**Background**

A behavioural research group studies how small daily habits form. It needs a habit timer for the desk: a box with a large lit push button, a small control panel and a locked compartment. The user picks a task and starts a countdown. Striking the button in time ends it, and the compartment then opens to give a reward. The group builds one for its own study and maintains it itself.

**Goals**

- The button is at least 90 mm across and glows so that the countdown (red) and success (green) can be told apart across a room.
- It survives a 150 N blow. A press up to 40 mm off its centre counts, and needs no more than 20 N.
- Task and time are set with one thumb and read as short text. The controls survive a 60 N thumb push.
- The compartment takes a parcel 75 mm wide, 130 mm long and 35 mm high, weighing 0.3 kg. It opens without being touched, is shut by hand with pushes of up to 20 N, and stays shut when unplugged.
- Results go out over the laboratory's Wi-Fi.

**Constraints**

- One unit a year.
- With the compartment shut, at most 150 mm wide, 210 mm deep including the supply plug, and 230 mm high.
- At most 1 kg. People will pick it up by the button.
- Power comes from the group's 5 V, 2 A USB-A supplies through their stock USB-A to USB-C leads.
- Used indoors, on a table.
- Any electronic unit can be exchanged with hand tools, without breaking the housing.
- Parts and material cost at most 150 euros, without the group's own labour.

## Design

**What hands do to it**

The electronics are light work. The hands set the loads: 150 N on the button, 60 N on the controls, 20 N on the compartment's door, and about 10 N when someone lifts a 1 kg box by its button. Each needs a path to the table that avoids the weak joints.

The layout follows from the size limits. A 90 mm button beside a 75 mm parcel needs 165 mm, and I have 150. In line, with the parcel turned sideways, it is 90 + 75 + about 35 for a panel + 20 for the plug = 220 mm, and I have 210. So I stack them: compartment below, electronics on a shelf, button on the lid, and the control panel on a slope at the front, 41° from level.

For one box at this price I want no tooling. A printed housing would be a long print of mostly flat walls, so I laser-cut it from 3 mm acrylic with 14 mm tabs in 14.2 mm notches. The body is 124 wide, 160 deep and 125 high. Printing is kept for the shapes that sheet can't give.

**A wide button that must not jam**

The dome is 101 mm across and travels 5 mm. The cheap way to guide it is by its skirt in the collar around it. They overlap by only about 17 mm, so a press 40 mm off centre locks once friction exceeds 17/(2 × 40) = 0.21, and dry printed plastic can exceed that. Instead a 9.95 mm steel stem runs in two greased plastic bushes with their middles 43 mm apart. That locks only above 43/80 = 0.54. The skirt runs 0.8 mm clear of the bore.

Four springs of 0.2 N/mm are preloaded by 4.5 mm, which gives 3.6 N at rest and 7.6 N at the stop. With the click I reckon on 8 N. At a friction of 0.2, the press 40 mm off centre takes 8/(1 − 0.2 × 80/43), about 13 N.

A microswitch would need its own protection against overtravel. An infrared beam touches nothing: it passes beside a waist in the stem and is wholly cut after 3 mm. Just after that, a printed PETG leaf drops over a ridge on the stem, so the hand feels what the beam has seen. Waist and ridge run all round, so the dome works in any of its four positions. The off-centre press bends the 4.5 mm waist with about 136 N·mm, or 15 MPa. That is little for stainless 303, but I wouldn't ask it of printed layers. The stem is turned, and is the one dear piece I accept.

The blow bypasses the stem. The skirt lands on four rubber pads in the collar, and four lips meet the collar's rim half a millimetre later. The collar's flange is 123 mm across while the side walls stand 118 apart, so it rests on the walls' top edges as well as on the lid. At the shelf slots each wall still has 86 × 3 mm of section: 75/258 = 0.3 MPa.

For lifting, an acrylic keeper on the stem's foot pulls against the lower bush, with a rubber bumper between. Two brass pillars, 50 mm long, tie the lid to the shelf.

The light is a bought ring of 24 pixels under the white PLA dome. The carrier that holds it is PETG, because the lit ring is too warm for PLA.

**A door with no drive of its own**

A drawer needs runners and something to push it out. A flap hinged at the bottom needs only its weight, and cloth tape makes the hinge for almost nothing. The flap is 117 × 45 mm. Its weight passes outside the hinge beyond atan(1.5/22.5) = 3.8°, so two stops under the shelf hold it 8° out when it is pushed home. It then always wants to fall.

An electromagnet would let go when unplugged. A 9 g servo doesn't: its horn hangs about 8 mm over the flap's edge, and the flap pushes along the servo's axis, so it makes no torque to turn the horn. To release with the whole 3 N parcel leaning on it, the servo must overcome friction of about 0.3 × 3 N × 0.016 m = 0.014 N·m. It can sustain 0.05.

The horn's rear face stands about 2 mm in front of the flap when that rests on its stops, so the horn swings in without scraping.

**Thumb and screen**

A thumb joystick gives four directions and a click in one bought module, where separate buttons would take more panel and wiring. Hung from the panel, it would put 60 N into a sheet held by one tab a side and tape. So it sits on a printed stand that leans along the stick and takes the push down to the shelf. The push meets the shelf 53 mm behind the front face, inside the stand's foot, so the stand isn't tipped.

The 1.3 inch OLED module is clamped in a printed bezel, and the panel screws into that. The panel has four holes round the joystick, of which the lower two are used.

**Wires, assembly and getting back in**

A Wi-Fi controller plugs into a main board at the rear of the shelf, with the USB-C inlet at a window in the rear wall. The worst sum is servo 0.7 A, ring 0.7 A in a flash, controller 0.25 A, beam 0.02 A and the 3.3 V units 0.03 A: 1.7 A of the 2 A. The four leads have plugs of 3, 4, 5 and 8 poles, so none fits the wrong socket. No wire is fixed to the dome or the flap.

The shelf is fitted out first, then set between the side walls on the floor. Front panel and rear wall follow, and these seams are cemented. The control panel drops over the stick and is screwed down. Lid, collar, carrier and dome form one unit. Its lead is 200 mm long beyond its cable tie, so it is plugged in with the lid lying beside the box. Two screws, reached through holes in the floor, then hold the lid. Flap, hinge tape and horn come last. To service it, I peel the tapes off the lid and control panel and undo the same screws.

**Against the brief**

- Button width: met, 101 mm.
- Red and green across a room: to be tested.
- 150 N blow: to be tested on the crown. The pads see about 1.7 MPa and the walls little.
- Press 40 mm off centre: about 13 N by calculation against 20. To be tested, as is the feel of the click.
- One-thumb setting and short text: provided by joystick and display.
- 60 N thumb push: the shelf sees about 22 MPa if only the strip under the foot carries it, and acrylic breaks at about 70. The stand's screw holes raise the stress locally, so the shelf is to be tested together with the bought module.
- Parcel: met. The way in is 87 mm wide between the stops and 43 mm high over the open flap. The room behind is about 154 mm deep.
- Opens untouched: to be tested. At 8° the flap's weight gives only 0.3 N·mm, so the tape must be creased outward and stay supple.
- Shut by hand: about 8 MPa at a stop's root if one stop takes it all. The cement and tape are to be tested.
- Shut when unplugged: met against a push. The lock that the brief calls for is missed: fingers can still turn the horn, so it deters and doesn't secure. Before release the latch must move to where fingers can't reach it, unless the group accepts this one. For the horn to turn behind the front panel, the servo must sit at least 13 mm further back. Its mount there, a catch on the flap's inner face, their room over the parcel and in the flap's swing, and a way to reach the horn's screw are still to be worked out. The model still has the latch where fingers can reach it.
- Wi-Fi: the controller has it; the link is to be tested.
- Size: met, 124 × 189 × 202 mm with horn and plug.
- Mass: 0.7 to 0.8 kg estimated, to be weighed.
- Lifting by the button: to be tested.
- Supply: met on the units' ratings.
- Exchange of units: met, with a screwdriver, a small spanner for the servo's nuts, crimping pliers to put a new servo's or beam unit's wires into the plug and, where a lead is soldered to its module, a soldering iron. It costs fresh tape.
- Cost: not costed. Flat sheet, prints, stock modules and the tape hinge serve it; the turned stem works against it.

One more weak spot: only 1.4 mm of acrylic is left between the display window and its two lower screws, so those are tightened gently.

design.py (build123d, millimetres) builds the pieces and their assembly, and ends with product, the parts list, where each made piece names the folder of its shop programs. Its other words: bodies: what moves as one, the first standing still; joins: how the copies of a body hold; joints: a tree, each at 0 in the pose drawn; after: joints that move first; holds_by: the pair that keeps a setting, or hand, or load; flexible: thin and springy; stops: copies that meet at the end of a range; springs: their two ends; cables: drawn only; order: each copy with the way it comes from, and how far; show: about six seconds of the product at work; bends: pressed aside as the other moves; in_place: wound, tied or threaded where it sits; carries: the load of its use; yearly: how many are made in a year; spec: the ratings, loads, sizes and flows of such a product; drives: what moves each axis. Part 1 of 2:

FILE: design.py
"""A habit timer: a lit push-button dome on an acrylic box, with a control panel and a compartment that a servo latches."""

import math

from build123d import *


# Box. x runs from the front to the rear; heights count from the floor's underside.
WIDTH, DEPTH, HEIGHT = 124, 160, 125
SHEET = 3
INNER = WIDTH - 2 * SHEET
FRONT_BOTTOM, FRONT_TOP = 49, 96
SLOPE_RUN = 33
SLOPE = math.degrees(math.atan2(HEIGHT - FRONT_TOP, SLOPE_RUN))
SHELF_Z = 69
TOP_FRONT = SLOPE_RUN + 1
BACK = DEPTH - SHEET
FINGER, FINGER_PITCH, FINGER_PLAY = 14, 32, 0.2
NOTCH = FINGER + FINGER_PLAY
FLOOR_FINGERS = [FINGER / 2 + k * (DEPTH - FINGER) / 4 for k in range(5)]
SHELF_FINGERS = [20 + k * FINGER_PITCH for k in range(5)]
TOP_FINGERS = [SLOPE_RUN + FINGER / 2 + k * FINGER_PITCH for k in range(4)]
REAR_FINGERS = [23.5 + k * FINGER_PITCH for k in range(4)]
FRONT_FINGER, PANEL_FINGER = 72.5, 22.5  # one a side, under the corner tapes
CORNER_R = 0.8  # in windows, against cracks
FOOT_D, FOOT_H = 12, 1  # keep the box off its tapes and stop it sliding
FOOT_Y = (WIDTH - FINGER) / 2
FEET = [(x, y) for x in (FLOOR_FINGERS[0], FLOOR_FINGERS[-1]) for y in (-FOOT_Y, FOOT_Y)]  # at the four corners
CLEAR_M2, CLEAR_TAPPING, CLEAR_M2_5, CLEAR_M3 = 2.2, 2.5, 3, 3.4
WAVE_WASHER = (7, 3.2, 0.5)  # DIN 137 M3, locks each screw that a blow on the dome shakes

# Control panel. Places are (to the user's right, up the slope). Its screws go into a stand and a bezel, which carry the two modules.
PANEL_LOW, PANEL_HIGH = 2.3, 42.6
JOYSTICK_AT, JOYSTICK_OPENING, JOYSTICK_PITCH = (-29.5, 23.8), 28, (23, 30)
DISPLAY_AT, DISPLAY_PITCH = (22.5, 22.4), (34.5, 32.5)
WINDOW, WINDOW_DROP = (37, 21.5), 2.6
JOYSTICK_HOLES = [(i * JOYSTICK_PITCH[0] / 2, j * JOYSTICK_PITCH[1] / 2) for j in (-1, 1) for i in (-1, 1)]
JOYSTICK_SCREWS = JOYSTICK_HOLES[:2]  # the upper holes stay empty
DISPLAY_HOLES = [(i * DISPLAY_PITCH[0] / 2, j * DISPLAY_PITCH[1] / 2) for j in (-1, 1) for i in (-1, 1)]

# Joystick module KY-023, its long side across the panel, and the stand that takes the thumb's push down to the shelf. Places count from the stick.
JOYSTICK_BOARD, JOYSTICK_BOARD_PITCH, MODULE_HOLE = (34, 26), (26, 20), 3
JOYSTICK_SHIFT, JOYSTICK_HEADER_X, JOYSTICK_DEPTH = 1.2, 14, 12  # the board's middle lies so far up the slope, and its top so far behind the panel
JOYSTICK_MOUNTS = [(i * JOYSTICK_BOARD_PITCH[0] / 2, JOYSTICK_SHIFT + j * JOYSTICK_BOARD_PITCH[1] / 2) for j in (-1, 1) for i in (-1, 1)]
STAND_WIDE, STAND_LOW, STAND_HIGH, STAND_REAR = 34, -19, 15.5, 58
STAND_BOSS, STAND_RELIEF = 7, 2  # the board lies on four bosses, clear of its solder joints
STAND_SCREWS = [(36, -10), (50, 10)]  # up through the shelf, from the box's front and the stick's middle
MOUNT_PILOT_D, MOUNT_PILOT_DEEP = 2.1, 7.5  # for 2.5 tapping screws

# Display module, 1.3 inch SH1106 with a 35.4 x 33.5 board, header downward, and the bezel in whose rebate it is clamped
DISPLAY_BOARD, DISPLAY_BOARD_PITCH, DISPLAY_GLASS, DISPLAY_HEADER_Y = (35.4, 33.5), (30.4, 28.5), (34.5, 23, 2.6), -15.2
BEZEL, BEZEL_SEAT, BEZEL_RELIEF, BEZEL_CLAMP_PITCH = (48, 40), 4.6, (22, 2), 41
SMALL_INSERT = (2.5, 3.5, 4)  # heat-set: thread, outside, length

# Micro servo, 9 g class. Its ears' underside is z = 0 and its output is the z axis.
SERVO_Z = 55.5
SERVO_LONG, SERVO_WIDE, SERVO_UP, SERVO_DOWN = 22.8, 12.2, 6.8, 15.9
SERVO_EARS, SERVO_EAR_T, SERVO_HOLE_PITCH, SERVO_HOLE = 32.3, 2.5, 27.8, 2.1
SERVO_OFFSET = (SERVO_LONG - SERVO_WIDE) / 2  # from the middle of the case to the output
SERVO_BOSS, SERVO_BOSS_H, SERVO_GEAR_COVER = 11.6, 4, 5.6
SERVO_SEAMS = (3.6, -10.2)
SERVO_LEAD_Z = 4 - SERVO_DOWN
SERVO_PLAY = 0.3
SPLINE_D, SPLINE_H, SPLINE_TEETH, SPLINE_GROOVE = 4.8, 3, 21, (0.5, 0.3)
SPLINE_TOP = SERVO_UP + SERVO_BOSS_H + SPLINE_H
HORN_HUB, HORN_REACH, HORN_T, HORN_ROOT, HORN_TIP = 7, 16, 1.5, 5.6, 4.6
HORN_TOP = SPLINE_TOP + 1.6
HORN_RECESS_D, HORN_RECESS = 4.6, 0.9

# Flap. It hinges on tape at the floor's front edge and leans on the horn.
FLAP_WIDE, FLAP_HIGH = 117, 45
FLAP_LEAN = math.degrees(math.asin((HORN_TOP - HORN_T - SERVO_EAR_T - SHEET) / FLAP_HIGH))
FLAP_OPEN = 90 + math.degrees(math.asin((SHEET + FOOT_H) / FLAP_HIGH))  # its tip is on the table
FLAP_SHUT = 8  # its lean on the stops; beyond 3.8 degrees its weight lies outside the hinge, so it always falls open
STOP_SPAN, STOP_NOSE, STOP_DEEP = 90, (33, 40), 17  # the nose meets the flap between these heights
STOP_TAB_X, STOP_TAB = 10, 6  # in the shelf

# Tapes
HINGE_TAPE_LONG, HINGE_TAPE_T, HINGE_TAPE_LEG = 114, 0.25, 22.5  # its ends are cut, not torn
HINGE_TAPE_UNDER = 2 * FOOT_Y - FOOT_D - 2  # under the floor it is cut back for the front feet
TAPE_T, TAPE_WIDE = 0.2, 21
CORNER_LEG, SHORT_LEG = 17.5, 10.5  # patches of two lengths, laid square
EDGE_TAPE_LONG, EDGE_TAPE_LEGS = 44, (13.5, 9.5)
REAR_TAPE_Z, FLOOR_TAPE_X = 69.5, 77.5
TOP_TAPE_X, TOP_TAPE_ANGLE, TOP_TAPE_LONG, TOP_TAPE_FOLD = 119.5, 42, 23.5, 8

# Button. Heights count from the top plate's upper face.
BUTTON_X = 95.5
TRAVEL = 5
FLANGE_D, FLANGE_H = 123, 6
COLLAR_D, COLLAR_H = 112, 29.5
DOME_D, DOME_TOP, DOME_SHOULDER = 101, 76, 34
DOME_WALL = 2
BORE_D = DOME_D + 1.6  # the stem alone guides the dome, and the skirt runs clear
LEAD_IN = 0.8
COLLAR_FLOOR, COLLAR_OPENING, LEDGE_H = 2, 70, 5
PADS, PAD_T, PAD_WIDE, PAD_LONG, PAD_R, PAD_ANGLE = 4, 2, 4.5, 12, 48.2, 22.5
SKIRT_Z = LEDGE_H + PAD_T + TRAVEL
HOOKS, DIAGONAL = 4, 45  # the hooks stand on the box's axes; springs and ring seats between them
SLIT_SPAN, HOOK_WIDE, HOOK_RECESS = 13, 8.5, 0.2
LIP_Z, LIP_WIDE, LIP_H, LIP_OUT = 35, 10, 3, 2.7
BARB, BARB_RAMP, BARB_LAND = 0.6, 2.4, 0.8
CATCH_Z, CATCH_RISE = SKIRT_Z + BARB_RAMP + BARB_LAND, math.tan(math.radians(40))  # the barb's back slopes, so that it lets go
GROOVE_DEEP, GROOVE_PLAY = 1.5, 0.8
SLIDE_PLAY = 0.3
SEAT_PLAY = 0.2
CARRIER_D, CARRIER_TOP, PLINTH_D, PLINTH_TOP = 90, 5, 48, 10
KEY_D, KEY_ANGLE = 5, 157.5  # clocks the carrier in the collar
BOLT_R, PILLAR_ANGLES = 40, (110, 250)  # three screws, unevenly spaced, so that carrier, collar and top plate fit one way only
BOLTS = [Rot(Z=a) * Pos(BOLT_R, 0) * Rot(Z=-a) for a in (*PILLAR_ANGLES, 0)]
PILLARS = [Pos(BUTTON_X, 0) * bolt for bolt in BOLTS[:2]]  # two of them go into pillars that tie the lid to the shelf
PILLAR_L, PILLAR_AF, PILLAR_THREAD, DRIVER_HOLE = HEIGHT - SHELF_Z - 2 * SHEET, 5.5, 8, 7  # a driver reaches their lower screws through the floor
PILOT_D, PILOT_DEEP = 1.9, 6  # for 2.2 tapping screws
RING_PILOT_D, RING_PILOT_DEEP = 2.5, 10  # for 2.9 tapping screws
SPRINGS, SPRING_R = 4, 41
SPRING_OD, SPRING_WIRE, SPRING_COILS, SPRING_FREE, SPRING_FITTED = 6.5, 0.5, 15, 24.5, 20  # 0.2 N/mm
POST_D, POST_H, POCKET_D, POCKET_BOSS = 4.8, 11, 7.4, 11
POCKET_TOP = CARRIER_TOP + SPRING_FITTED
BUSH_BORE, BUSH_OD, BUSH_L, BUSH_FLANGE, BUSH_FLANGE_T = 10, 12, 7, 18, 1  # two plain bushes guide the stem
SLEEVE, SLEEVE_TOP = 20, 50
STEM_D, STEM_TOP, STEM_END = BUSH_BORE - 0.05, 64, COLLAR_FLOOR - BUSH_FLANGE_T - PAD_T
STEM_LEAD_IN, STEM_CHAMFER, NECK_D, WAIST_D = 2.4, 0.4, 7.2, 4.5
STUD_D, STUD_PITCH, STUD_L, STUD_RELIEF_D, STUD_RELIEF = 5, 0.8, 8, 3.7, 1.6  # M5, into the dome
KEEPER_THREAD, KEEPER_PITCH, KEEPER_TAPPED, KEEPER_DRILLED, CENTRE_D = 3, 0.5, 6.5, 9, 4  # M3 with a centre, in the stem's foot
TOMMY_D, TOMMY_Z = 3, 26  # takes a pin to tighten the stem
KEEPER_D, KEEPER_HOLE = 15, 17  # the keeper moves in this hole of the top plate
HUB_D, HUB_Z, CROWN_RIB = 18, SLEEVE_TOP + BUSH_FLANGE_T + TRAVEL + 1, 1.8
INSERT = (STUD_D, 6, STUD_L)  # heat-set: thread, outside, length
BEAM_X, BEAM_Z, APERTURE, TRIP = 3.4, 16, 2, 3  # the beam passes beside the stem's waist, and is wholly cut after TRIP of the travel
WAIST_HALF = TRIP - APERTURE - BEAM_X + NECK_D / 2
NOSE_Z, NOSE_R, NOSE_ANGLE, NOSE_GAP = 35, 0.5, 30, 0.1  # the click
RIDGE_Z, RIDGE_LAND, RIDGE_ANGLE = NOSE_Z + TRIP + 0.3, 0.2, 40  # the force peaks at TRIP and then falls by a third or more
LEAF_X, LEAF_T, LEAF_WIDE, LEAF_BOTTOM, LEAF_FOOT = BUSH_OD / 2, 1.6, 7, PLINTH_TOP - 1, (15.5, 3)
LEAF_SCREWS, LEAF_SLOT_TOP = (13, 18.5), 39
SENSOR, SENSOR_Y, SENSOR_TAB, SENSOR_TAB_T, SENSOR_SCREW_X = (10, 8, 8), 16.5, 7, 1.5, 8.5
SENSOR_Z, SENSOR_FENCE = BEAM_Z - SENSOR[2] / 2, 1
SENSOR_SEATS = [Location((-BEAM_X, SENSOR_Y)), Location((-BEAM_X, -SENSOR_Y), 180)]
RING_OD, RING_ID, RING_Z, PIXELS, PIXEL, PIXEL_H = 66, 52, 14, 24, 5, 1.6
RING_R = (RING_OD + RING_ID) / 4
RING_SEATS, RING_SEAT_WIDE, RING_SEAT_R = 4, 6.5, (24.5, 34.6)
RING_SCREWS = PolarLocations(22.4, 2, -DIAGONAL).locations
RING_WASHER = (9, 3.2, 0.8)  # laps the ring's inner edge between two pixels
WIRE_SLOT, WIRE_SLOT_X = (10, 12), -26.5  # passes the button's plug end first

# Bought modules
PCB_T = 1.6
PIN, PIN_PITCH, PIN_TAIL, PIN_OUT, PIN_HOLE = 0.64, 2.54, 3, 6, 1  # 2.54 mm pin headers
CONTACT = 0.6  # a contact springs onto its pin
XH_PITCH, XH_ENDS, XH_FRONT, XH_REAR, XH_HIGH, XH_WALL, XH_FLOOR, XH_MATED = 2.5, 4.9, 2.35, 3.4, 7, 0.8, 2, 9.8  # JST XH
STRIP_H = 8.5
STANDOFF_L, STANDOFF_AF = 12, 5
GIMBAL, GIMBAL_H, GIMBAL_WALL, PIVOT_Z, TILT, CLICK = 16, 11.5, 0.5, 5.5, 25, 0.5
STICK_D, YOKE = 4, (9, 12, 4)
CAP_SKIRT_R, CAP_SKIRT_Z, CAP_NECK_D, CAP_PAD_D, CAP_PAD_Z, CAP_TOP, CAP_CROWN = 14, 5, 10, 21, 18.3, 23.3, 2  # from the pivot
CONTROLLER, CONTROLLER_ROWS, CONTROLLER_PINS = (25.4, 34.3), 9 * PIN_PITCH, 8  # D1 mini outline
CONTROLLER_PORT = (9, 7.3, 3.2)  # USB-C, for programming

# Main board, and the sockets on it as (x, y, turn, poles); no two have the same number of poles
BOARD, BOARD_CORNER = (64, 76), 3
BOARD_X = BACK - 0.5 - BOARD[0] / 2
BOARD_HOLE, BOARD_HOLES = 2.7, [(x, y) for x in (-28, 28) for y in (-34, 34)]
JOYSTICK_SOCKET, SERVO_SOCKET, DISPLAY_SOCKET = (-27, 20, 90, 5), (-27, 0, 90, 3), (-27, -20, 90, 4)
BUTTON_SOCKET = (25, 17, 90, 8)
XH_SOCKETS = {"Three": SERVO_SOCKET, "Four": DISPLAY_SOCKET, "Five": JOYSTICK_SOCKET, "Eight": BUTTON_SOCKET}
INLET, INLET_Y = (6.8, 8.94, 3.2), -18  # USB-C receptacle GCT USB4125, its mouth at the board's rear edge
INLET_GRIP = 0.04  # its contacts spring onto the plug
STRIPS = [(x, 0, 90, CONTROLLER_PINS) for x in (-CONTROLLER_ROWS / 2, CONTROLLER_ROWS / 2)]

# Leads
LEAD_D, WIRE_D, BUNDLE_D = 4, 1.1, 4.2
INLET_Z = SHELF_Z + SHEET + STANDOFF_L + PCB_T + INLET[2] / 2
USB_C_GRIP, USB_C_SHELL, USB_C_IN, USB_C_WINDOW = (22, 12, 6.4), (6.65, 8.25, 2.4), 6.2, (14, 8.4)  # the window is in the rear wall
USB_AT, USB_GRIP, USB_SHELL = (250, -76), (28, 16, 8), (12, 12, 4.5)  # USB-A
SERVO_SLOT_AT, SERVO_SLOT = (33, 0), (12, 6)  # in the shelf
TIE_Z, TIE_WIDE, TIE_T, TIE_HEAD = 96, 2.5, 1, (3.6, 5, 4.7)  # holds the button's lead to a pillar

BOTTOM = (Align.CENTER, Align.CENTER, Align.MIN)
TOP = (Align.CENTER, Align.CENTER, Align.MAX)
FLIP = Rot(X=180)


def row(count, pitch):
    """Places along x, centred."""
    return [((k - (count - 1) / 2) * pitch, 0) for k in range(count)]


def seat(socket):
    """Where a socket stands on the main board."""
    return Location(socket[:2], socket[2])


# Laser-cut panels


def make_side_wall():
    with BuildPart() as wall:
        with BuildSketch():
            Polygon((0, 0), (DEPTH, 0), (DEPTH, HEIGHT), (SLOPE_RUN, HEIGHT), (0, FRONT_TOP), align=None)
            with Locations(*[(x, 0) for x in FLOOR_FINGERS], *[(x, HEIGHT) for x in TOP_FINGERS]):
                Rectangle(NOTCH, 2 * SHEET, mode=Mode.SUBTRACT)
            with Locations((0, FRONT_FINGER), *[(DEPTH, z) for z in REAR_FINGERS]):
                Rectangle(2 * SHEET, NOTCH, mode=Mode.SUBTRACT)
            with Locations(Location((0, FRONT_TOP), SLOPE) * Pos(PANEL_FINGER, 0)):
                Rectangle(NOTCH, 2 * SHEET, mode=Mode.SUBTRACT)
            with Locations(*[(x, SHELF_Z) for x in SHELF_FINGERS]):
                Rectangle(NOTCH, SHEET + FINGER_PLAY, align=(Align.CENTER, Align.MIN), mode=Mode.SUBTRACT)
        extrude(amount=SHEET)
    return wall.part


def fingered(start, end, fingers):
    """A panel between the side walls, from start to end along x, with fingers through both walls."""
    with BuildSketch() as blank:
        with Locations(((start + end) / 2, 0)):
            Rectangle(end - start, INNER)
        with Locations(*[(x, 0) for x in fingers]):
            Rectangle(FINGER, WIDTH)
        with Locations(((start + end) / 2, 0)):
            Rectangle(end - start, 2 * WIDTH, mode=Mode.INTERSECT)
    return blank.sketch


def make_floor():
    with BuildPart() as floor:
        with BuildSketch():
            add(fingered(0, DEPTH, FLOOR_FINGERS))
            with Locations(*PILLARS):
                Circle(DRIVER_HOLE / 2, mode=Mode.SUBTRACT)
        extrude(amount=SHEET)
    return floor.part


def make_shelf():
    with BuildPart() as shelf:
        with BuildSketch():
            add(fingered(SHEET, BACK, SHELF_FINGERS))
            with Locations(*[(BOARD_X + x, y) for x, y in BOARD_HOLES], *[(x, y - JOYSTICK_AT[0]) for x, y in STAND_SCREWS]):
                Circle(CLEAR_M2_5 / 2, mode=Mode.SUBTRACT)
            with Locations(*PILLARS):
                Circle(CLEAR_M3 / 2, mode=Mode.SUBTRACT)
            with Locations(SERVO_SLOT_AT):
                SlotOverall(*SERVO_SLOT, rotation=90, mode=Mode.SUBTRACT)
            with Locations(*[(STOP_TAB_X, y) for y, _ in row(2, STOP_SPAN)]):
                Rectangle(STOP_TAB + FINGER_PLAY, SHEET + FINGER_PLAY, mode=Mode.SUBTRACT)
        extrude(amount=SHEET)
    return shelf.part


def wire_slot():
    with BuildSketch() as slot, Locations((WIRE_SLOT_X, 0)):
        RectangleRounded(*WIRE_SLOT, 2)
    return slot.sketch


def make_top_plate():
    with BuildPart() as plate:
        with BuildSketch():
            add(fingered(TOP_FRONT, BACK, TOP_FINGERS))
            with Locations((BUTTON_X, 0)):
                Circle(KEEPER_HOLE / 2, mode=Mode.SUBTRACT)
                add(wire_slot(), mode=Mode.SUBTRACT)
                with Locations(*BOLTS):
                    Circle(CLEAR_M3 / 2, mode=Mode.SUBTRACT)
        extrude(amount=SHEET)
    return plate.part


def make_rear_wall():
    with BuildPart() as wall:
        with BuildSketch():
            add(fingered(SHEET, HEIGHT, REAR_FINGERS), rotation=90)
            with Locations((INLET_Y, INLET_Z)):
                RectangleRounded(*USB_C_WINDOW, 2, mode=Mode.SUBTRACT)
        extrude(amount=SHEET)
    return wall.part


def make_front_panel():
    with BuildPart() as panel:
        with BuildSketch():
            add(fingered(FRONT_BOTTOM, FRONT_TOP, [FRONT_FINGER]), rotation=90)
            with Locations((0, SERVO_Z + (SERVO_WIDE + SERVO_PLAY) / 2)):  # the servo's notch, open below
                RectangleRounded(SERVO_LONG + SERVO_PLAY, 2 * SERVO_WIDE, CORNER_R, align=(Align.CENTER, Align.MAX), mode=Mode.SUBTRACT)
            with Locations((0, SERVO_Z)), Locations(*row(2, SERVO_HOLE_PITCH)):
                Circle(CLEAR_M2 / 2, mode=Mode.SUBTRACT)
        extrude(amount=SHEET)
    return panel.part


def make_control_panel():
    with BuildPart() as panel:
        with BuildSketch():
            add(fingered(PANEL_LOW, PANEL_HIGH, [PANEL_FINGER]), rotation=90)
            with Locations(JOYSTICK_AT):
                Circle(JOYSTICK_OPENING / 2, mode=Mode.SUBTRACT)
                with Locations(*JOYSTICK_HOLES):
                    Circle(CLEAR_M2_5 / 2, mode=Mode.SUBTRACT)
            with Locations(DISPLAY_AT):
                with Locations((0, -WINDOW_DROP)):
                    RectangleRounded(*WINDOW, CORNER_R, mode=Mode.SUBTRACT)
                with Locations(*DISPLAY_HOLES):
                    Circle(CLEAR_M2_5 / 2, mode=Mode.SUBTRACT)
        extrude(amount=SHEET)
    return panel.part


def make_flap():
    with BuildPart() as flap:
        with BuildSketch():
            Rectangle(FLAP_WIDE, FLAP_HIGH, align=(Align.CENTER, Align.MIN))
        extrude(amount=SHEET)
    return flap.part


def make_flap_stop():
    # Stands on edge in the corner of shelf and front panel; its nose reaches out under the panel to the flap
    low, high = [(Location((0, SHEET), FLAP_SHUT) * Pos(SHEET, up)).position for up in STOP_NOSE]
    with BuildPart() as stop:
        with BuildSketch() as outline:
            Polygon((low.X, low.Y), (STOP_TAB_X, low.Y), (STOP_DEEP, FRONT_BOTTOM), (STOP_DEEP, SHELF_Z), (SHEET, SHELF_Z), (SHEET, high.Y), (high.X, high.Y), align=None)
            fillet(outline.vertices().filter_by_position(Axis.Y, 0, FRONT_BOTTOM), CORNER_R)
            with Locations((STOP_TAB_X, SHELF_Z)):
                Rectangle(STOP_TAB, 2 * SHEET)
        extrude(amount=SHEET)
    return stop.part


def make_keeper():
    # Screwed to the stem's end, it holds the dome down against the springs
    with BuildPart() as keeper:
        with BuildSketch():
            Circle(KEEPER_D / 2)
            Circle(CLEAR_M3 / 2, mode=Mode.SUBTRACT)
        extrude(amount=SHEET)
    return keeper.part


def make_bumper():
    # Lies on the keeper and takes the dome's rebound against the lower bush
    with BuildPart() as bumper:
        with BuildSketch():
            Circle(KEEPER_D / 2)
            Circle(BUSH_BORE / 2, mode=Mode.SUBTRACT)
        extrude(amount=PAD_T)
    return bumper.part


def make_stop_pad():
    with BuildPart() as pad:
        with BuildSketch():
            SlotOverall(PAD_LONG, PAD_WIDE, rotation=90)
        extrude(amount=PAD_T)
    return pad.part


# Behind the control panel


def make_joystick_stand():
    # A column along the stick from the module to the shelf, with two horns for the panel's screws
    board = Plane(STAND.inverse() * JOYSTICK)
    deck = board.offset(-PCB_T - STAND_RELIEF)
    horn = JOYSTICK_SHIFT - JOYSTICK_BOARD[1] / 2 - SLIDE_PLAY - STAND_LOW
    with BuildPart() as stand:
        with BuildSketch(deck), Locations((0, STAND_LOW)):
            Rectangle(STAND_WIDE, STAND_HIGH - STAND_LOW, align=(Align.CENTER, Align.MIN))
        extrude(amount=-STAND_REAR)
        Box(STAND_REAR, STAND_WIDE, PILLAR_L, align=(Align.MIN, Align.CENTER, Align.MIN), mode=Mode.INTERSECT)
        chamfer(stand.faces().sort_by(Axis.Z)[0].edges().filter_by(Axis.X), LEAD_IN / 2)
        with BuildSketch(deck), Locations(*JOYSTICK_MOUNTS):
            Circle(STAND_BOSS / 2)
        extrude(amount=STAND_RELIEF)
        with BuildSketch(deck), Locations(*[(u, STAND_LOW) for u, _ in JOYSTICK_SCREWS]):
            Rectangle(STAND_BOSS, horn, align=(Align.CENTER, Align.MIN))
        extrude(amount=STAND_RELIEF + PCB_T + JOYSTICK_DEPTH)
        with Locations(*[board.location * Pos(*hole, -PCB_T) for hole in JOYSTICK_MOUNTS],
                       *[board.location * Pos(*hole, JOYSTICK_DEPTH) for hole in JOYSTICK_SCREWS], *[Pos(*hole) * FLIP for hole in STAND_SCREWS]):
            Cylinder(MOUNT_PILOT_D / 2, MOUNT_PILOT_DEEP, align=TOP, mode=Mode.SUBTRACT)
            Cone(MOUNT_PILOT_D / 2, MOUNT_PILOT_D / 2 + LEAD_IN / 2, LEAD_IN / 2, align=TOP, mode=Mode.SUBTRACT)
    return stand.part


def make_display_bezel():
    """Its face, z = 0, lies against the panel."""
    with BuildPart() as bezel:
        with BuildSketch():
            RectangleRounded(*BEZEL, 2)
            Rectangle(DISPLAY_GLASS[0] + 2 * SEAT_PLAY, DISPLAY_GLASS[1] + 2 * SLIDE_PLAY, mode=Mode.SUBTRACT)
        extrude(amount=-BEZEL_SEAT - PCB_T)
        with Locations((0, 0, -BEZEL_SEAT)):
            Box(DISPLAY_BOARD[0] + 2 * SEAT_PLAY, DISPLAY_BOARD[1] + 2 * SEAT_PLAY, PCB_T, align=TOP, mode=Mode.SUBTRACT)
            Box(BEZEL_RELIEF[0], DISPLAY_BOARD[1] + 2 * SEAT_PLAY, BEZEL_RELIEF[1], align=BOTTOM, mode=Mode.SUBTRACT)  # for the header's solder and the glass's ribbon
        chamfer(bezel.faces().sort_by(Axis.Z)[-1].inner_wires()[0].edges(), LEAD_IN)
        chamfer(bezel.faces().sort_by(Axis.Z)[0].inner_wires()[0].edges(), LEAD_IN / 2)
        with Locations(*DISPLAY_HOLES):
            CounterSinkHole(SMALL_INSERT[1] / 2, SMALL_INSERT[1] / 2 + SLIDE_PLAY, BEZEL_SEAT, 90)
        with Locations(*row(2, BEZEL_CLAMP_PITCH)):
            Hole(PILOT_D / 2)
    return bezel.part


# The button


def dome_body(inset):
    """The dome's outside, or with an inset the room inside it."""
    with BuildPart() as body:
        with BuildSketch(Plane.XZ) as half:
            with Locations((0, SKIRT_Z)):
                Rectangle(DOME_D / 2 - inset, DOME_TOP - SKIRT_Z - inset, align=(Align.MIN, Align.MIN))
            fillet(half.vertices().group_by(Axis.X)[-1].sort_by(Axis.Y)[-1], DOME_SHOULDER - inset)
        revolve(axis=Axis.Z)
    return body.part


def round_strip(profile, width):
    """A piece of the ring that this (radius, height) profile makes, so wide, about the +x axis."""
    with BuildPart() as strip:
        with BuildSketch(Plane.XZ.rotated((0, 0, -15))):
            Polygon(*profile, align=None)
        revolve(axis=Axis.Z, revolution_arc=30)
        Box(FLANGE_D, width, DOME_TOP, align=(Align.MIN, Align.CENTER, Align.MIN), mode=Mode.INTERSECT)
    return strip.part


def crown_boss():
    # The stem's hub under the crown, and four ribs that spread a blow
    with BuildPart() as boss:
        with BuildSketch(Plane.XY.offset(STEM_TOP)), PolarLocations(0, 2, 0, 180):
            Rectangle(DOME_D, CROWN_RIB)
        extrude(amount=DOME_TOP - STEM_TOP)
        with Locations((0, 0, HUB_Z)):
            Cylinder(HUB_D / 2, DOME_TOP - HUB_Z, align=BOTTOM)
        add(dome_body(DOME_WALL / 2), mode=Mode.INTERSECT)
    return boss.part


def make_dome():
    outer, inner = DOME_D / 2, DOME_D / 2 - DOME_WALL
    face, tip = outer - HOOK_RECESS, BORE_D / 2 + BARB
    hook = round_strip([(inner, SKIRT_Z), (face, SKIRT_Z), (tip, SKIRT_Z + BARB_RAMP), (tip, CATCH_Z),
                        (face, CATCH_Z + (tip - face) * CATCH_RISE), (face, LIP_Z), (inner, LIP_Z)], HOOK_WIDE)
    lip = round_strip([(face, LIP_Z), (outer + LIP_OUT, LIP_Z), (outer + LIP_OUT, LIP_Z + LIP_H), (face, LIP_Z + LIP_H + LIP_OUT + HOOK_RECESS)], LIP_WIDE)
    with BuildPart() as dome:
        add(dome_body(0))
        add(dome_body(DOME_WALL), mode=Mode.SUBTRACT)
        with PolarLocations(outer, HOOKS):  # windows, open below
            Box(4 * DOME_WALL, SLIT_SPAN, LIP_Z, align=BOTTOM, mode=Mode.SUBTRACT)
        with PolarLocations(0, HOOKS):  # a snap hook in each window, and above it a lip that lands on the collar's rim
            add([hook, lip])
        with BuildSketch(Plane.XY.offset(SKIRT_Z)):  # spring pockets
            with PolarLocations(SPRING_R, SPRINGS, DIAGONAL):
                Circle(POCKET_BOSS / 2)
                Rectangle(inner + 0.5 - SPRING_R, POCKET_BOSS, align=(Align.MIN, Align.CENTER))
        extrude(amount=POCKET_TOP + DOME_WALL - SKIRT_Z)
        with Locations((0, 0, SKIRT_Z)), PolarLocations(SPRING_R, SPRINGS, DIAGONAL):
            Cylinder(POCKET_D / 2, POCKET_TOP - SKIRT_Z, align=BOTTOM, mode=Mode.SUBTRACT)
            Cone(POCKET_D / 2 + 0.5, POCKET_D / 2, 0.5, align=BOTTOM, mode=Mode.SUBTRACT)
        add(crown_boss())
        with Locations(Pos(0, 0, HUB_Z) * FLIP):  # the stem is a push fit in this socket, which squares it
            CounterSinkHole((STEM_D + SEAT_PLAY) / 2, (STEM_D + SEAT_PLAY) / 2 + LEAD_IN, STEM_TOP - HUB_Z, 90)
        with Locations(Pos(0, 0, STEM_TOP) * FLIP):
            CounterSinkHole(INSERT[1] / 2, INSERT[1] / 2 + LEAD_IN / 2, INSERT[2] + 1.5, 90)
    return dome.part


def make_collar():
    flange, outer, bore, nest, opening = FLANGE_D / 2, COLLAR_D / 2, BORE_D / 2, CARRIER_D / 2 + SEAT_PLAY, COLLAR_OPENING / 2
    end = CATCH_Z + BARB * CATCH_RISE  # where a groove's sloped end meets the bore
    groove = round_strip([(bore - 1, LEDGE_H), (bore + GROOVE_DEEP, LEDGE_H), (bore + GROOVE_DEEP, end - GROOVE_DEEP * CATCH_RISE),
                          (bore - 1, end + CATCH_RISE)], HOOK_WIDE + 2 * GROOVE_PLAY)
    with BuildPart() as collar:
        with BuildSketch(Plane.XZ) as half:
            Polygon((opening, 0), (flange, 0), (flange, FLANGE_H), (outer, FLANGE_H), (outer, COLLAR_H), (bore, COLLAR_H),
                    (bore, LEDGE_H), (nest, LEDGE_H), (nest, COLLAR_FLOOR), (opening, COLLAR_FLOOR), align=None)
            corner = lambda r, z: half.vertices().sort_by_distance((r, z, 0))[0]
            chamfer(corner(bore, COLLAR_H), LEAD_IN)
            chamfer([corner(flange, 0), corner(nest, LEDGE_H)], LEAD_IN / 2)
        revolve(axis=Axis.Z)
        with PolarLocations(0, HOOKS):  # the hooks run in these grooves and centre the dome under their ends
            add(groove, mode=Mode.SUBTRACT)
        with PolarLocations(nest, 1, KEY_ANGLE):
            Cylinder(KEY_D / 2, LEDGE_H, align=BOTTOM)
        with Locations(*BOLTS):
            Cylinder(CLEAR_M3 / 2, COLLAR_FLOOR, align=BOTTOM, mode=Mode.SUBTRACT)
    return collar.part


def sensor_outline(margin):
    """A beam sensor's housing and screw tab from above, with a margin round them."""
    with BuildSketch() as outline:
        Rectangle(SENSOR[0] + 2 * margin, SENSOR[1] + 2 * margin)
        with Locations((SENSOR_SCREW_X / 2, 0)):
            SlotCenterToCenter(SENSOR_SCREW_X, SENSOR_TAB + 2 * margin)
    return outline.sketch


def make_carrier():
    # Guide sleeve, spring posts, ring seats and sensor seats in one print
    with BuildPart() as carrier:
        with Locations((0, 0, COLLAR_FLOOR)):
            Cylinder(CARRIER_D / 2, CARRIER_TOP - COLLAR_FLOOR, align=BOTTOM)
        chamfer(carrier.edges().sort_by(Axis.Z)[0], LEAD_IN / 2)
        with PolarLocations(CARRIER_D / 2 + SEAT_PLAY, 1, KEY_ANGLE):
            Cylinder(KEY_D / 2 + SEAT_PLAY, CARRIER_TOP, align=BOTTOM, mode=Mode.SUBTRACT)
        deck = Plane.XY.offset(CARRIER_TOP)
        with BuildSketch(deck):  # sleeve
            RectangleRounded(SLEEVE, SLEEVE, 2)
        extrude(amount=SLEEVE_TOP - CARRIER_TOP)
        with Locations(deck):
            Cylinder(PLINTH_D / 2, PLINTH_TOP - CARRIER_TOP, align=BOTTOM)  # keeps the sleeve upright under an edge press
            with PolarLocations(SPRING_R, SPRINGS, DIAGONAL):
                Cylinder(POST_D / 2, POST_H - LEAD_IN, align=BOTTOM)
                with Locations((0, 0, POST_H)):
                    Cone(POST_D / 2, POST_D / 2 - LEAD_IN, LEAD_IN, align=TOP)
        with BuildSketch(deck):  # ring seats, two of them with a screw boss
            with PolarLocations(sum(RING_SEAT_R) / 2, RING_SEATS, DIAGONAL):
                Rectangle(RING_SEAT_R[1] - RING_SEAT_R[0], RING_SEAT_WIDE)
            with Locations(*RING_SCREWS):
                Rectangle(RING_SEAT_WIDE, RING_SEAT_WIDE)
        extrude(amount=RING_Z + PCB_T - CARRIER_TOP)
        with BuildSketch(Plane.XY.offset(RING_Z)):  # the ring's rebate
            Circle(RING_OD / 2 + SEAT_PLAY)
            Circle(RING_ID / 2 - SEAT_PLAY, mode=Mode.SUBTRACT)
        extrude(amount=PCB_T, mode=Mode.SUBTRACT)
        with BuildSketch(deck), Locations(*SENSOR_SEATS):
            add(sensor_outline(SENSOR_Y - SENSOR[1] / 2 - SLEEVE / 2))
        extrude(amount=SENSOR_Z + SENSOR_FENCE - CARRIER_TOP)
        with BuildSketch(Plane.XY.offset(SENSOR_Z)), Locations(*SENSOR_SEATS):
            add(sensor_outline(SEAT_PLAY))
        extrude(amount=SENSOR_FENCE, mode=Mode.SUBTRACT)
        with Locations((0, 0, SLEEVE_TOP), Pos(0, 0, COLLAR_FLOOR) * FLIP):  # one bore, reamed H7, seats both bushes in line
            CounterSinkHole(BUSH_OD / 2, BUSH_OD / 2 + LEAD_IN / 2, SLEEVE_TOP - COLLAR_FLOOR, 90)
        with Locations((0, 0, LEAF_BOTTOM)):  # the leaf's slot, and the pocket for its foot
            Box(LEAF_X + LEAF_FOOT[0] + SEAT_PLAY, LEAF_WIDE + 2 * SLIDE_PLAY, LEAF_SLOT_TOP - LEAF_BOTTOM, align=(Align.MIN, Align.CENTER, Align.MIN), mode=Mode.SUBTRACT)
        with Locations((-BEAM_X, 0, BEAM_Z)):
            Box(APERTURE, SLEEVE, APERTURE, mode=Mode.SUBTRACT)
        extrude(wire_slot(), amount=PLINTH_TOP, mode=Mode.SUBTRACT)
        with Locations(deck), Locations(*BOLTS):
            Hole(CLEAR_M3 / 2, CARRIER_TOP)
        with Locations((0, 0, RING_Z + PCB_T)), Locations(*RING_SCREWS):
            Hole(RING_PILOT_D / 2, RING_PILOT_DEEP)
        with Locations(*SENSOR_SEATS), Locations((SENSOR_SCREW_X, 0, SENSOR_Z)):
            Hole(PILOT_D / 2, PILOT_DEEP)
        with Locations(*[(x, 0, LEAF_BOTTOM) for x in LEAF_SCREWS]):
            Hole(MOUNT_PILOT_D / 2, PILOT_DEEP)
    return carrier.part


def stem_outline():
    """(radius, height) from the foot to the shoulder, without the waist: a lead-in, the beam's groove, and the click's ridge between two grooves."""
    full, neck = STEM_D / 2, NECK_D / 2
    flank, ramp = full - neck, (full - neck) / math.tan(math.radians(RIDGE_ANGLE))
    below, above, crest = NOSE_Z - 1, NOSE_Z + TRAVEL + 1.5, RIDGE_Z + RIDGE_LAND
    return [(neck, STEM_END), (full, STEM_END + STEM_LEAD_IN),
            (full, BEAM_Z - WAIST_HALF - flank), (neck, BEAM_Z - WAIST_HALF), (neck, BEAM_Z + WAIST_HALF), (full, BEAM_Z + WAIST_HALF + flank),
            (full, below - flank), (neck, below), (neck, RIDGE_Z - ramp), (full, RIDGE_Z), (full, crest), (neck, crest + ramp), (neck, above), (full, above + flank),
            (full, STEM_TOP - STEM_CHAMFER), (full - STEM_CHAMFER, STEM_TOP)]


def make_stem():
    # Guides the dome, cuts the beam and works the click. It is round, so the dome works in each of its four places. It gets silicone grease
    core, tip, relief = (KEEPER_THREAD - KEEPER_PITCH) / 2, STEM_TOP + STUD_L, STUD_RELIEF_D / 2
    with BuildPart() as stem:
        with BuildSketch(Plane.XZ):
            Polygon((0, STEM_END), *stem_outline(), (relief, STEM_TOP), (relief, STEM_TOP + STUD_RELIEF), (STUD_D / 2, STEM_TOP + STUD_RELIEF),
                    (STUD_D / 2, tip - STUD_D / 2 + relief), (relief, tip), (0, tip), align=None)
            with Locations((WAIST_D / 2, BEAM_Z)):
                Rectangle(STEM_D, 2 * WAIST_HALF, align=(Align.MIN, Align.CENTER), mode=Mode.SUBTRACT)
        revolve(axis=Axis.Z)
        with Locations(Pos(0, 0, STEM_END) * FLIP):
            CounterSinkHole(KEEPER_THREAD / 2, CENTRE_D / 2, KEEPER_TAPPED, 60)
            Hole(core, KEEPER_DRILLED)
        with Locations((0, 0, STEM_END + KEEPER_DRILLED)):
            Cone(core, 0, core / math.tan(math.radians(59)), align=BOTTOM, mode=Mode.SUBTRACT)
        with Locations((0, 0, TOMMY_Z)):
            Cylinder(TOMMY_D / 2, 2 * STEM_D, rotation=(0, 90, 0), mode=Mode.SUBTRACT)
    return stem.part


def make_click_leaf():
    # Its nose drops over the stem's ridge once the beam is cut
    apex = NECK_D / 2 + NOSE_GAP - NOSE_R * (1 / math.sin(math.radians(NOSE_ANGLE)) - 1)
    half, back, heel, root = (LEAF_X - apex) * math.tan(math.radians(NOSE_ANGLE)), LEAF_X + LEAF_T, LEAF_X + LEAF_FOOT[0], LEAF_BOTTOM + LEAF_FOOT[1]
    with BuildPart() as leaf:
        with BuildSketch(Plane.XZ) as outline:
            Polygon((LEAF_X, LEAF_BOTTOM), (heel, LEAF_BOTTOM), (heel, root), (back, root), (back, NOSE_Z + half), (LEAF_X, NOSE_Z + half),
                    (apex, NOSE_Z), (LEAF_X, NOSE_Z - half), align=None)
            corner = lambda x, z: outline.vertices().sort_by_distance((x, z, 0))[0]
            fillet(corner(apex, NOSE_Z), NOSE_R)
            fillet(corner(back, root), 1.5)
        extrude(amount=LEAF_WIDE / 2, both=True)
        with Locations(*[(x, 0, root) for x in LEAF_SCREWS]):
            Hole(CLEAR_M2_5 / 2, LEAF_FOOT[1])
    return leaf.part


def make_tube(outer, bore, length):
    with BuildPart() as sleeve:
        with BuildSketch():
            Circle(outer / 2)
            Circle(bore / 2, mode=Mode.SUBTRACT)
        extrude(amount=length)
    return sleeve.part


def make_spring():
    return make_tube(SPRING_OD, SPRING_OD - 2 * SPRING_WIRE, SPRING_FITTED)


# The main board


def make_main_board():
    with BuildPart() as board:
        with BuildSketch():
            RectangleRounded(*BOARD, BOARD_CORNER)
            with Locations(*BOARD_HOLES):
                Circle(BOARD_HOLE / 2, mode=Mode.SUBTRACT)
            for sockets, pitch in ((XH_SOCKETS.values(), XH_PITCH), (STRIPS, PIN_PITCH)):
                for socket in sockets:
                    with Locations(seat(socket)), Locations(*row(socket[3], pitch)):
                        Circle(PIN_HOLE / 2, mode=Mode.SUBTRACT)
        extrude(amount=PCB_T)
    return board.part


# Bought: the servo


def make_servo_case():
    with BuildPart() as case:
        with BuildSketch(Plane.XY.offset(-SERVO_DOWN)), Locations((-SERVO_OFFSET, 0)):
            RectangleRounded(SERVO_LONG, SERVO_WIDE, CORNER_R)
        extrude(amount=SERVO_DOWN + SERVO_UP)
        with BuildSketch(*[Plane.XY.offset(z) for z in SERVO_SEAMS]), Locations((-SERVO_OFFSET, 0)):  # seams between lid, middle and floor
            Rectangle(SERVO_EARS, SERVO_EARS)
            RectangleRounded(SERVO_LONG - 0.5, SERVO_WIDE - 0.5, CORNER_R, mode=Mode.SUBTRACT)
        extrude(amount=0.25, mode=Mode.SUBTRACT)
        with BuildSketch(), Locations((-SERVO_OFFSET, 0)):
            RectangleRounded(SERVO_EARS, SERVO_WIDE, 1)
            with Locations(*row(2, SERVO_HOLE_PITCH)):
                Circle(SERVO_HOLE / 2, mode=Mode.SUBTRACT)
            with Locations(*row(2, SERVO_EARS)):
                Rectangle(SERVO_EARS - SERVO_HOLE_PITCH, 1, mode=Mode.SUBTRACT)
        extrude(amount=SERVO_EAR_T)
        with BuildSketch(Plane.XY.offset(SERVO_UP)):  # gear cover
            Circle(SERVO_BOSS / 2)
            with Locations((-SERVO_BOSS / 2, 0)):
                Circle(SERVO_GEAR_COVER / 2)
        extrude(amount=SERVO_BOSS_H)
        fillet(case.edges().group_by(Axis.Z)[-1], 0.4)
        with Locations((0, 0, SERVO_UP + SERVO_BOSS_H)):
            Hole(SPLINE_D / 2 + 0.05, SERVO_BOSS_H)
            with Locations((-SERVO_BOSS / 2, 0)):  # the end of the gear pin
                Hole(0.6, 0.5)
    return case.part


def make_servo_output():
    with BuildPart() as output:
        with Locations((0, 0, SPLINE_TOP)):
            Cylinder(SPLINE_D / 2, SPLINE_H + SERVO_BOSS_H, align=TOP)
            with PolarLocations(SPLINE_D / 2, SPLINE_TEETH):
                Box(*SPLINE_GROOVE, SPLINE_H - 0.2, align=TOP, mode=Mode.SUBTRACT)
            Hole(1, SPLINE_H + 1.5)
    return output.part


def make_servo_horn():
    with BuildPart() as horn:
        with Locations((0, 0, HORN_TOP)):
            Cylinder(HORN_HUB / 2, HORN_TOP - SPLINE_TOP + SPLINE_H - 0.3, align=TOP)
        with BuildSketch(Plane.XY.offset(HORN_TOP)):
            end = HORN_REACH - HORN_TIP / 2
            Polygon((HORN_ROOT / 2, 0), (HORN_TIP / 2, end), (-HORN_TIP / 2, end), (-HORN_ROOT / 2, 0), align=None)
            with Locations((0, end)):
                Circle(HORN_TIP / 2)
        extrude(amount=-HORN_T)
        with BuildSketch(Plane.XY.offset(SPLINE_TOP)):  # splined socket
            Circle(SPLINE_D / 2 - 0.02)
            with PolarLocations(SPLINE_D / 2, SPLINE_TEETH):
                Rectangle(*SPLINE_GROOVE, mode=Mode.SUBTRACT)
        extrude(amount=-SPLINE_H, mode=Mode.SUBTRACT)
        with Locations((0, 0, HORN_TOP)):
            CounterBoreHole(CLEAR_M2 / 2, HORN_RECESS_D / 2, HORN_RECESS)
    return horn.part


def make_horn_screw():
    return make_pan_screw(2, 4, 3.6, HORN_RECESS)


# Bought: the joystick. Its board's top is z = 0; yoke and cap stand about the pivot.


def make_pin_header(poles):
    with BuildPart() as header:
        Box(poles * PIN_PITCH, PIN_PITCH, PIN_PITCH, align=BOTTOM)
        with Locations(*row(poles, PIN_PITCH)):
            Box(PIN, PIN, PIN_PITCH + PIN_OUT, align=BOTTOM)
    return header.part


def make_joystick_board():
    with BuildPart() as board:
        with BuildSketch():
            with Locations((0, JOYSTICK_SHIFT)):
                RectangleRounded(*JOYSTICK_BOARD, 2)
            with Locations(*JOYSTICK_MOUNTS):
                Circle(MODULE_HOLE / 2, mode=Mode.SUBTRACT)
        extrude(amount=-PCB_T)
        with PolarLocations(GIMBAL / 2, 2, 180, 180):  # potentiometers
            Box(3.2, 9, 10, align=(Align.MIN, Align.CENTER, Align.MIN))
        with Locations((0, GIMBAL / 2)):  # the click's switch
            Box(6, 6, 4, align=(Align.CENTER, Align.MIN, Align.MIN))
        with Locations(Pos(JOYSTICK_HEADER_X, JOYSTICK_SHIFT, PIN_PITCH / 2) * Rot(Y=90) * Rot(Z=90)):  # angled header
            add(make_pin_header(5))
    return board.part


def make_joystick_frame():
    with BuildPart() as frame:
        Box(GIMBAL, GIMBAL, GIMBAL_H, align=BOTTOM)
        Box(GIMBAL - 2 * GIMBAL_WALL, GIMBAL - 2 * GIMBAL_WALL, GIMBAL_H - GIMBAL_WALL, align=BOTTOM, mode=Mode.SUBTRACT)
        with Locations((0, 0, GIMBAL_H)):
            Hole(5.5)
    return frame.part


def make_joystick_cradle():
    size = GIMBAL - 2 * GIMBAL_WALL - 0.1
    with BuildPart() as cradle:
        with Locations((0, 0, GIMBAL_H - GIMBAL_WALL)):
            Box(size, size, GIMBAL_H - GIMBAL_WALL - CLICK, align=TOP)
            Box(YOKE[1] + 0.2, YOKE[1] + 0.2, GIMBAL_H - GIMBAL_WALL - CLICK - 1, align=TOP, mode=Mode.SUBTRACT)
        with Locations(Pos(0, 0, PIVOT_Z) * Rot(X=90)):
            Cylinder(1.55, GIMBAL, mode=Mode.SUBTRACT)
    return cradle.part


def make_joystick_yoke():
    with BuildPart() as yoke:
        Box(*YOKE)
        Cylinder(1.5, GIMBAL - 2 * GIMBAL_WALL - 0.4, rotation=(90, 0, 0))
        Box(STICK_D + 0.2, YOKE[1] - 3, YOKE[2], mode=Mode.SUBTRACT)
        Cylinder(1.05, YOKE[0], rotation=(0, 90, 0), mode=Mode.SUBTRACT)
    return yoke.part


def make_joystick_stick():
    """The stick with its cross pin, and the cap's skirt and neck."""
    with BuildPart() as stick:
        with BuildSketch(Plane.XZ):
            Circle(CAP_SKIRT_R)
            Circle(CAP_SKIRT_R - 1, mode=Mode.SUBTRACT)
            with Locations((0, CAP_SKIRT_Z)):
                Rectangle(CAP_SKIRT_R, CAP_SKIRT_R, align=(Align.MIN, Align.MIN), mode=Mode.INTERSECT)
            with Locations((0, CAP_PAD_Z)):
                Rectangle(CAP_NECK_D / 2, CAP_PAD_Z - CAP_SKIRT_R + 1.5, align=(Align.MIN, Align.MAX))
                Rectangle(STICK_D / 2, CAP_PAD_Z + YOKE[2] / 2, align=(Align.MIN, Align.MAX))
        revolve(axis=Axis.Z)
        Cylinder(1, YOKE[0] - 0.2, rotation=(0, 90, 0))
    return stick.part


def make_joystick_pad():
    with BuildPart() as pad:
        with BuildSketch(Plane.XZ) as half:
            with BuildLine():
                Polyline((0, CAP_TOP), (0, CAP_PAD_Z), (CAP_PAD_D / 2, CAP_PAD_Z), (CAP_PAD_D / 2, CAP_TOP - CAP_CROWN))
                TangentArc((0, CAP_TOP), (CAP_PAD_D / 2, CAP_TOP - CAP_CROWN), tangent=(1, 0))
            make_face()
            fillet(half.vertices().group_by(Axis.X)[-1], 1.4)
        revolve(axis=Axis.Z)
    return pad.part


# Bought: display, ring, beam pair, controller


def make_display_board():
    with BuildPart() as board:
        with BuildSketch():
            RectangleRounded(*DISPLAY_BOARD, 1)
            with GridLocations(*DISPLAY_BOARD_PITCH, 2, 2):
                Circle(MODULE_HOLE / 2, mode=Mode.SUBTRACT)
        extrude(amount=-PCB_T)
        with Locations(Pos(0, DISPLAY_HEADER_Y, -PCB_T) * FLIP):
            add(make_pin_header(4))
    return board.part


def make_display_glass():
    with BuildPart() as glass:
        Box(*DISPLAY_GLASS, align=BOTTOM)
    return glass.part


def make_ring_board():
    return make_tube(RING_OD, RING_ID, PCB_T)


def make_ring_pixel():
    with BuildPart() as pixel:
        Box(PIXEL, PIXEL, PIXEL_H, align=BOTTOM)
        with Locations((0, 0, PIXEL_H)):
            Hole(2, 0.2)
    return pixel.part


def beam_sensor():
    with BuildPart() as sensor:
        extrude(sensor_outline(0), amount=SENSOR_TAB_T)
        Box(*SENSOR, align=BOTTOM)
        with Locations(Pos(0, -SENSOR[1] / 2, SENSOR[2] / 2) * Rot(X=90)):  # 3 mm lens
            Cylinder(1.5, 2, align=BOTTOM)
        fillet(sensor.edges().sort_by(Axis.Y)[0], 1.2)
        with Locations((SENSOR_SCREW_X, 0, SENSOR_TAB_T)):
            Hole(CLEAR_TAPPING / 2)
    return sensor.part


def make_beam_emitter():
    return beam_sensor()


def make_beam_receiver():
    return beam_sensor()


def make_controller():
    """z = 0 is where its pin bars rest on the socket strips."""
    with BuildPart() as module:
        with BuildSketch(Plane.XY.offset(PIN_PITCH)):
            RectangleRounded(*CONTROLLER, 2.5)
        extrude(amount=PCB_T)
        for strip in STRIPS:
            with Locations(seat(strip) * Pos(0, 0, PIN_PITCH) * FLIP):
                add(make_pin_header(strip[3]))
        with Locations((0, 3, PIN_PITCH + PCB_T)):  # the radio chip
            Box(5, 5, 0.9, align=BOTTOM)
    return module.part


def make_controller_port():
    wide, deep, high = CONTROLLER_PORT
    with BuildPart() as port:
        with BuildSketch(Plane.XZ.offset(CONTROLLER[1] / 2)), Locations((0, PIN_PITCH + PCB_T + high / 2)):
            SlotOverall(wide, high)
            SlotOverall(wide - 0.6, high - 0.6, mode=Mode.SUBTRACT)
        extrude(amount=-deep)
    return port.part


# Bought: connectors and lead fittings


def make_socket_strip(poles):
    with BuildPart() as strip:
        Box(poles * PIN_PITCH, PIN_PITCH, STRIP_H, align=BOTTOM)
        with Locations(*row(poles, PIN_PITCH)):
            Box(PIN, PIN, PIN_TAIL, align=TOP)
            with Locations((0, 0, STRIP_H)):
                Box(CONTACT, CONTACT, PIN_OUT + 0.5, align=TOP, mode=Mode.SUBTRACT)
    return strip.part


def xh_plug_outline(poles):
    """The plug from above, with the two ribs that key it."""
    long = (poles - 1) * XH_PITCH + XH_ENDS - 2 * XH_WALL
    with BuildSketch() as outline:
        with Locations((0, (XH_FRONT - XH_REAR) / 2)):
            Rectangle(long, XH_FRONT + XH_REAR - 2 * XH_WALL)
        with Locations(*row(2, (poles - 1) * XH_PITCH)):
            Rectangle(1, XH_FRONT, align=(Align.CENTER, Align.MIN))
    return outline.sketch

def make_xh_socket(poles):
    with BuildPart() as socket:
        with Locations((0, (XH_FRONT - XH_REAR) / 2)):
            Box((poles - 1) * XH_PITCH + XH_ENDS, XH_FRONT + XH_REAR, XH_HIGH, align=BOTTOM)
        extrude(Pos(0, 0, XH_FLOOR) * xh_plug_outline(poles), amount=XH_HIGH, mode=Mode.SUBTRACT)
        with Locations((0, 0, -PIN_TAIL)), Locations(*row(poles, XH_PITCH)):
            Box(PIN, PIN, PIN_TAIL + XH_HIGH - 1, align=BOTTOM)
    return socket.part


def make_xh_plug(poles):
    with BuildPart() as plug:
        extrude(Pos(0, 0, XH_FLOOR) * xh_plug_outline(poles), amount=XH_MATED - XH_FLOOR)
        with Locations(*row(poles, XH_PITCH)):
            Box(CONTACT, CONTACT, XH_HIGH, align=BOTTOM, mode=Mode.SUBTRACT)
    return plug.part


def make_cable_tie():
    """Round a pillar on the z axis and the wires on its -x flat."""
    radius = PILLAR_AF / 2 / math.cos(math.radians(30))
    reach = PILLAR_AF / 2 + BUNDLE_D - radius
    with BuildPart() as tie:
        with BuildSketch(), Locations((-reach / 2, 0)):
            SlotCenterToCenter(reach, 2 * (radius + TIE_T))
            SlotCenterToCenter(reach, 2 * radius, mode=Mode.SUBTRACT)
        extrude(amount=TIE_WIDE / 2, both=True)
        with Locations((radius, 0)):
            Box(*TIE_HEAD, align=(Align.MIN, Align.CENTER, Align.CENTER))
    return tie.part


def make_inlet():
    """Its mouth is at x = 0 and faces +x."""
    with BuildPart() as inlet:
        with BuildSketch(Plane.YZ):
            RectangleRounded(*INLET[1:], 1.2)
        extrude(amount=-INLET[0])
        with BuildSketch(Plane.YZ):
            SlotOverall(USB_C_SHELL[1], USB_C_SHELL[2] - INLET_GRIP)
        extrude(amount=-USB_C_IN, mode=Mode.SUBTRACT)
    return inlet.part


def make_usb_c_shell():
    with BuildPart() as shell:
        with BuildSketch(Plane.YZ):
            SlotOverall(*USB_C_SHELL[1:])
        extrude(amount=-USB_C_SHELL[0])
    return shell.part


def make_usb_c_grip():
    with BuildPart() as grip:
        with BuildSketch(Plane.YZ):
            RectangleRounded(*USB_C_GRIP[1:], 2.5)
        extrude(amount=USB_C_GRIP[0])
    return grip.part


def make_usb_grip():
    with BuildPart() as grip:
        Box(*USB_GRIP, align=(Align.MIN, Align.CENTER, Align.CENTER))
        fillet(grip.edges().filter_by(Axis.X), 2)
    return grip.part


def make_usb_shell():
    with BuildPart() as shell:
        with Locations((USB_GRIP[0], 0)):
            Box(*USB_SHELL, align=(Align.MIN, Align.CENTER, Align.CENTER))
        with Locations((USB_GRIP[0] + USB_SHELL[0], 0)):
            Box(9, USB_SHELL[1] - 0.6, USB_SHELL[2] / 2 - 0.3, align=(Align.MAX, Align.CENTER, Align.MIN), mode=Mode.SUBTRACT)
    return shell.part


# Bought: tapes


def folded_tape(leg_x, leg_y, length):
    """Round an edge along z, with the box on the +x, +y side."""
    with BuildPart() as tape:
        with BuildSketch():
            Polygon((-TAPE_T, -TAPE_T), (leg_x, -TAPE_T), (leg_x, 0), (0, 0), (0, leg_y), (-TAPE_T, leg_y), align=None)
        extrude(amount=length / 2, both=True)
    return tape.part


def make_corner_tape():
    return folded_tape(CORNER_LEG, CORNER_LEG, TAPE_WIDE)


def make_short_tape():
    return folded_tape(SHORT_LEG, CORNER_LEG, TAPE_WIDE)


def make_edge_tape():
    return folded_tape(*EDGE_TAPE_LEGS, EDGE_TAPE_LONG)


def make_right_top_tape():
    """Runs slantwise up the side wall and over onto the top plate."""
    cos, sin = math.cos(math.radians(TOP_TAPE_ANGLE)), math.sin(math.radians(TOP_TAPE_ANGLE))
    span, lean = TAPE_WIDE / sin, TOP_TAPE_FOLD * cos / sin
    end = (-TOP_TAPE_LONG * cos, -TOP_TAPE_LONG * sin)
    with BuildPart() as tape:
        with BuildSketch(Plane.XZ):
            Polygon((0, TAPE_T), (0, 0), end, (end[0] + TAPE_WIDE * sin, end[1] - TAPE_WIDE * cos), (span, 0), (span, TAPE_T), align=None)
        extrude(amount=TAPE_T)
        with BuildSketch():
            Polygon((0, 0), (span, 0), (span + lean, TOP_TAPE_FOLD), (lean, TOP_TAPE_FOLD), align=None)
        extrude(amount=TAPE_T)
    return tape.part


def make_left_top_tape():
    with BuildPart() as tape:
        add(make_right_top_tape())
        mirror(about=Plane.XZ, mode=Mode.REPLACE)
    return tape.part


def make_hinge_tape():
    """The fixed leaf of the tape hinge: under the floor and up its front edge to the fold."""
    t = HINGE_TAPE_T
    with BuildPart() as tape:
        with BuildSketch(Plane.XZ):
            Polygon((HINGE_TAPE_LEG, -t), (HINGE_TAPE_LEG, 0), (0, 0), (0, SHEET), (-t, SHEET - 1.2 * t), (-t, -t), align=None)
        extrude(amount=HINGE_TAPE_LONG / 2, both=True)
        with Locations(*[(0, y) for y, _ in row(2, HINGE_TAPE_UNDER + HINGE_TAPE_LEG)]):
            Box(HINGE_TAPE_LEG, HINGE_TAPE_LEG, t, align=(Align.MIN, Align.CENTER, Align.MAX), mode=Mode.SUBTRACT)
    return tape.part


def make_hinge_tape_leaf():
    """The same strip above the fold, on the flap's face. The fold is creased outward, so that it doesn't hold the flap up."""
    t = HINGE_TAPE_T
    with BuildPart() as tape:
        with BuildSketch(Plane.YZ):
            Polygon((0, 0), (HINGE_TAPE_LEG, 0), (HINGE_TAPE_LEG, t), (1.2 * t, t), align=None)
        extrude(amount=HINGE_TAPE_LONG / 2, both=True)
    return tape.part


# Bought: fasteners, bushes and feet


def make_pan_screw(d, length, head_d, head_h, point=0.0):
    """Pan head with a cross recess; a tapping screw has a point."""
    with BuildPart() as screw:
        Cylinder(head_d / 2, head_h, align=BOTTOM)
        fillet(screw.edges().sort_by(Axis.Z)[-1], 0.55 * head_h)
        with Locations((0, 0, head_h)), PolarLocations(0, 2, 0, 180):
            Box(0.55 * head_d, 0.13 * head_d, 0.6 * head_h, align=TOP, mode=Mode.SUBTRACT)
        Cylinder(d / 2, length - point, align=TOP)
        if point:
            with Locations((0, 0, -length)):
                Cone(0.2, d / 2, point, align=BOTTOM)
    return screw.part


def make_hexagon(d, flats, height):
    """A nut or a standoff."""
    with BuildPart() as nut:
        with BuildSketch():
            RegularPolygon(flats / 2, 6, major_radius=False)
            Circle(d / 2, mode=Mode.SUBTRACT)
        extrude(amount=height)
    return nut.part


def make_pillar():
    with BuildPart() as pillar:
        Cylinder(0.59 * PILLAR_AF, PILLAR_L, align=BOTTOM)
        chamfer(pillar.edges().filter_by(GeomType.CIRCLE), 0.08 * PILLAR_AF)
        with BuildSketch():
            RegularPolygon(PILLAR_AF / 2, 6, major_radius=False, rotation=30)
        extrude(amount=PILLAR_L, mode=Mode.INTERSECT)
        with Locations(FLIP, Pos(0, 0, PILLAR_L)):
            Hole(3 / 2, PILLAR_THREAD)
    return pillar.part


def make_insert(thread, outside, length):
    with BuildPart() as insert:
        Cylinder(outside / 2, length, align=TOP)
        Hole(thread / 2)
    return insert.part


def make_bush():
    """Its flange stands on z = 0."""
    with BuildPart() as bush:
        with Locations((0, 0, BUSH_FLANGE_T)):
            Cylinder(BUSH_OD / 2, BUSH_L, align=TOP)
            chamfer(bush.edges().sort_by(Axis.Z)[0], LEAD_IN / 2)
            Cylinder(BUSH_FLANGE / 2, BUSH_FLANGE_T, align=TOP)
            CounterSinkHole(BUSH_BORE / 2, BUSH_BORE / 2 + 0.3, BUSH_L, 90)
    return bush.part


def make_foot():
    with BuildPart() as foot:
        Cone(FOOT_D / 2 - FOOT_H, FOOT_D / 2, FOOT_H, align=TOP)
    return foot.part


# Where the groups stand
BOX = Pos(0, 0, FOOT_H)
FRONT = BOX * Location(Plane((0, 0, 0), x_dir=(0, -1, 0), z_dir=(-1, 0, 0)))  # on the outer face, z outward
PANEL = FRONT * Pos(0, FRONT_TOP) * Rot(X=SLOPE - 90)
REAR = BOX * Location(Plane((BACK, 0, 0), x_dir=(0, 1, 0), z_dir=(1, 0, 0)))
FLAP = FRONT * Pos(0, SHEET) * Rot(X=FLAP_LEAN)
SERVO = FRONT * Pos(-SERVO_OFFSET, SERVO_Z, -SHEET - SERVO_EAR_T) * Rot(Z=180)
JOYSTICK = PANEL * Pos(*JOYSTICK_AT, -SHEET - JOYSTICK_DEPTH)
PIVOT = JOYSTICK * Pos(0, 0, PIVOT_Z)
BEZEL_FACE = PANEL * Pos(*DISPLAY_AT, -SHEET)
DISPLAY = BEZEL_FACE * Pos(0, 0, -BEZEL_SEAT)
SHELF = BOX * Pos(0, 0, SHELF_Z + SHEET)
STAND = SHELF * Pos(0, -JOYSTICK_AT[0])
MAIN = SHELF * Pos(BOARD_X, 0, STANDOFF_L + PCB_T)  # on the board's top
MOUTH = MAIN * Pos(BOARD[0] / 2, INLET_Y, INLET[2] / 2)
USB_C = MOUTH * Pos(USB_C_SHELL[0] - USB_C_IN, 0)
BUTTON = BOX * Pos(BUTTON_X, 0, HEIGHT)
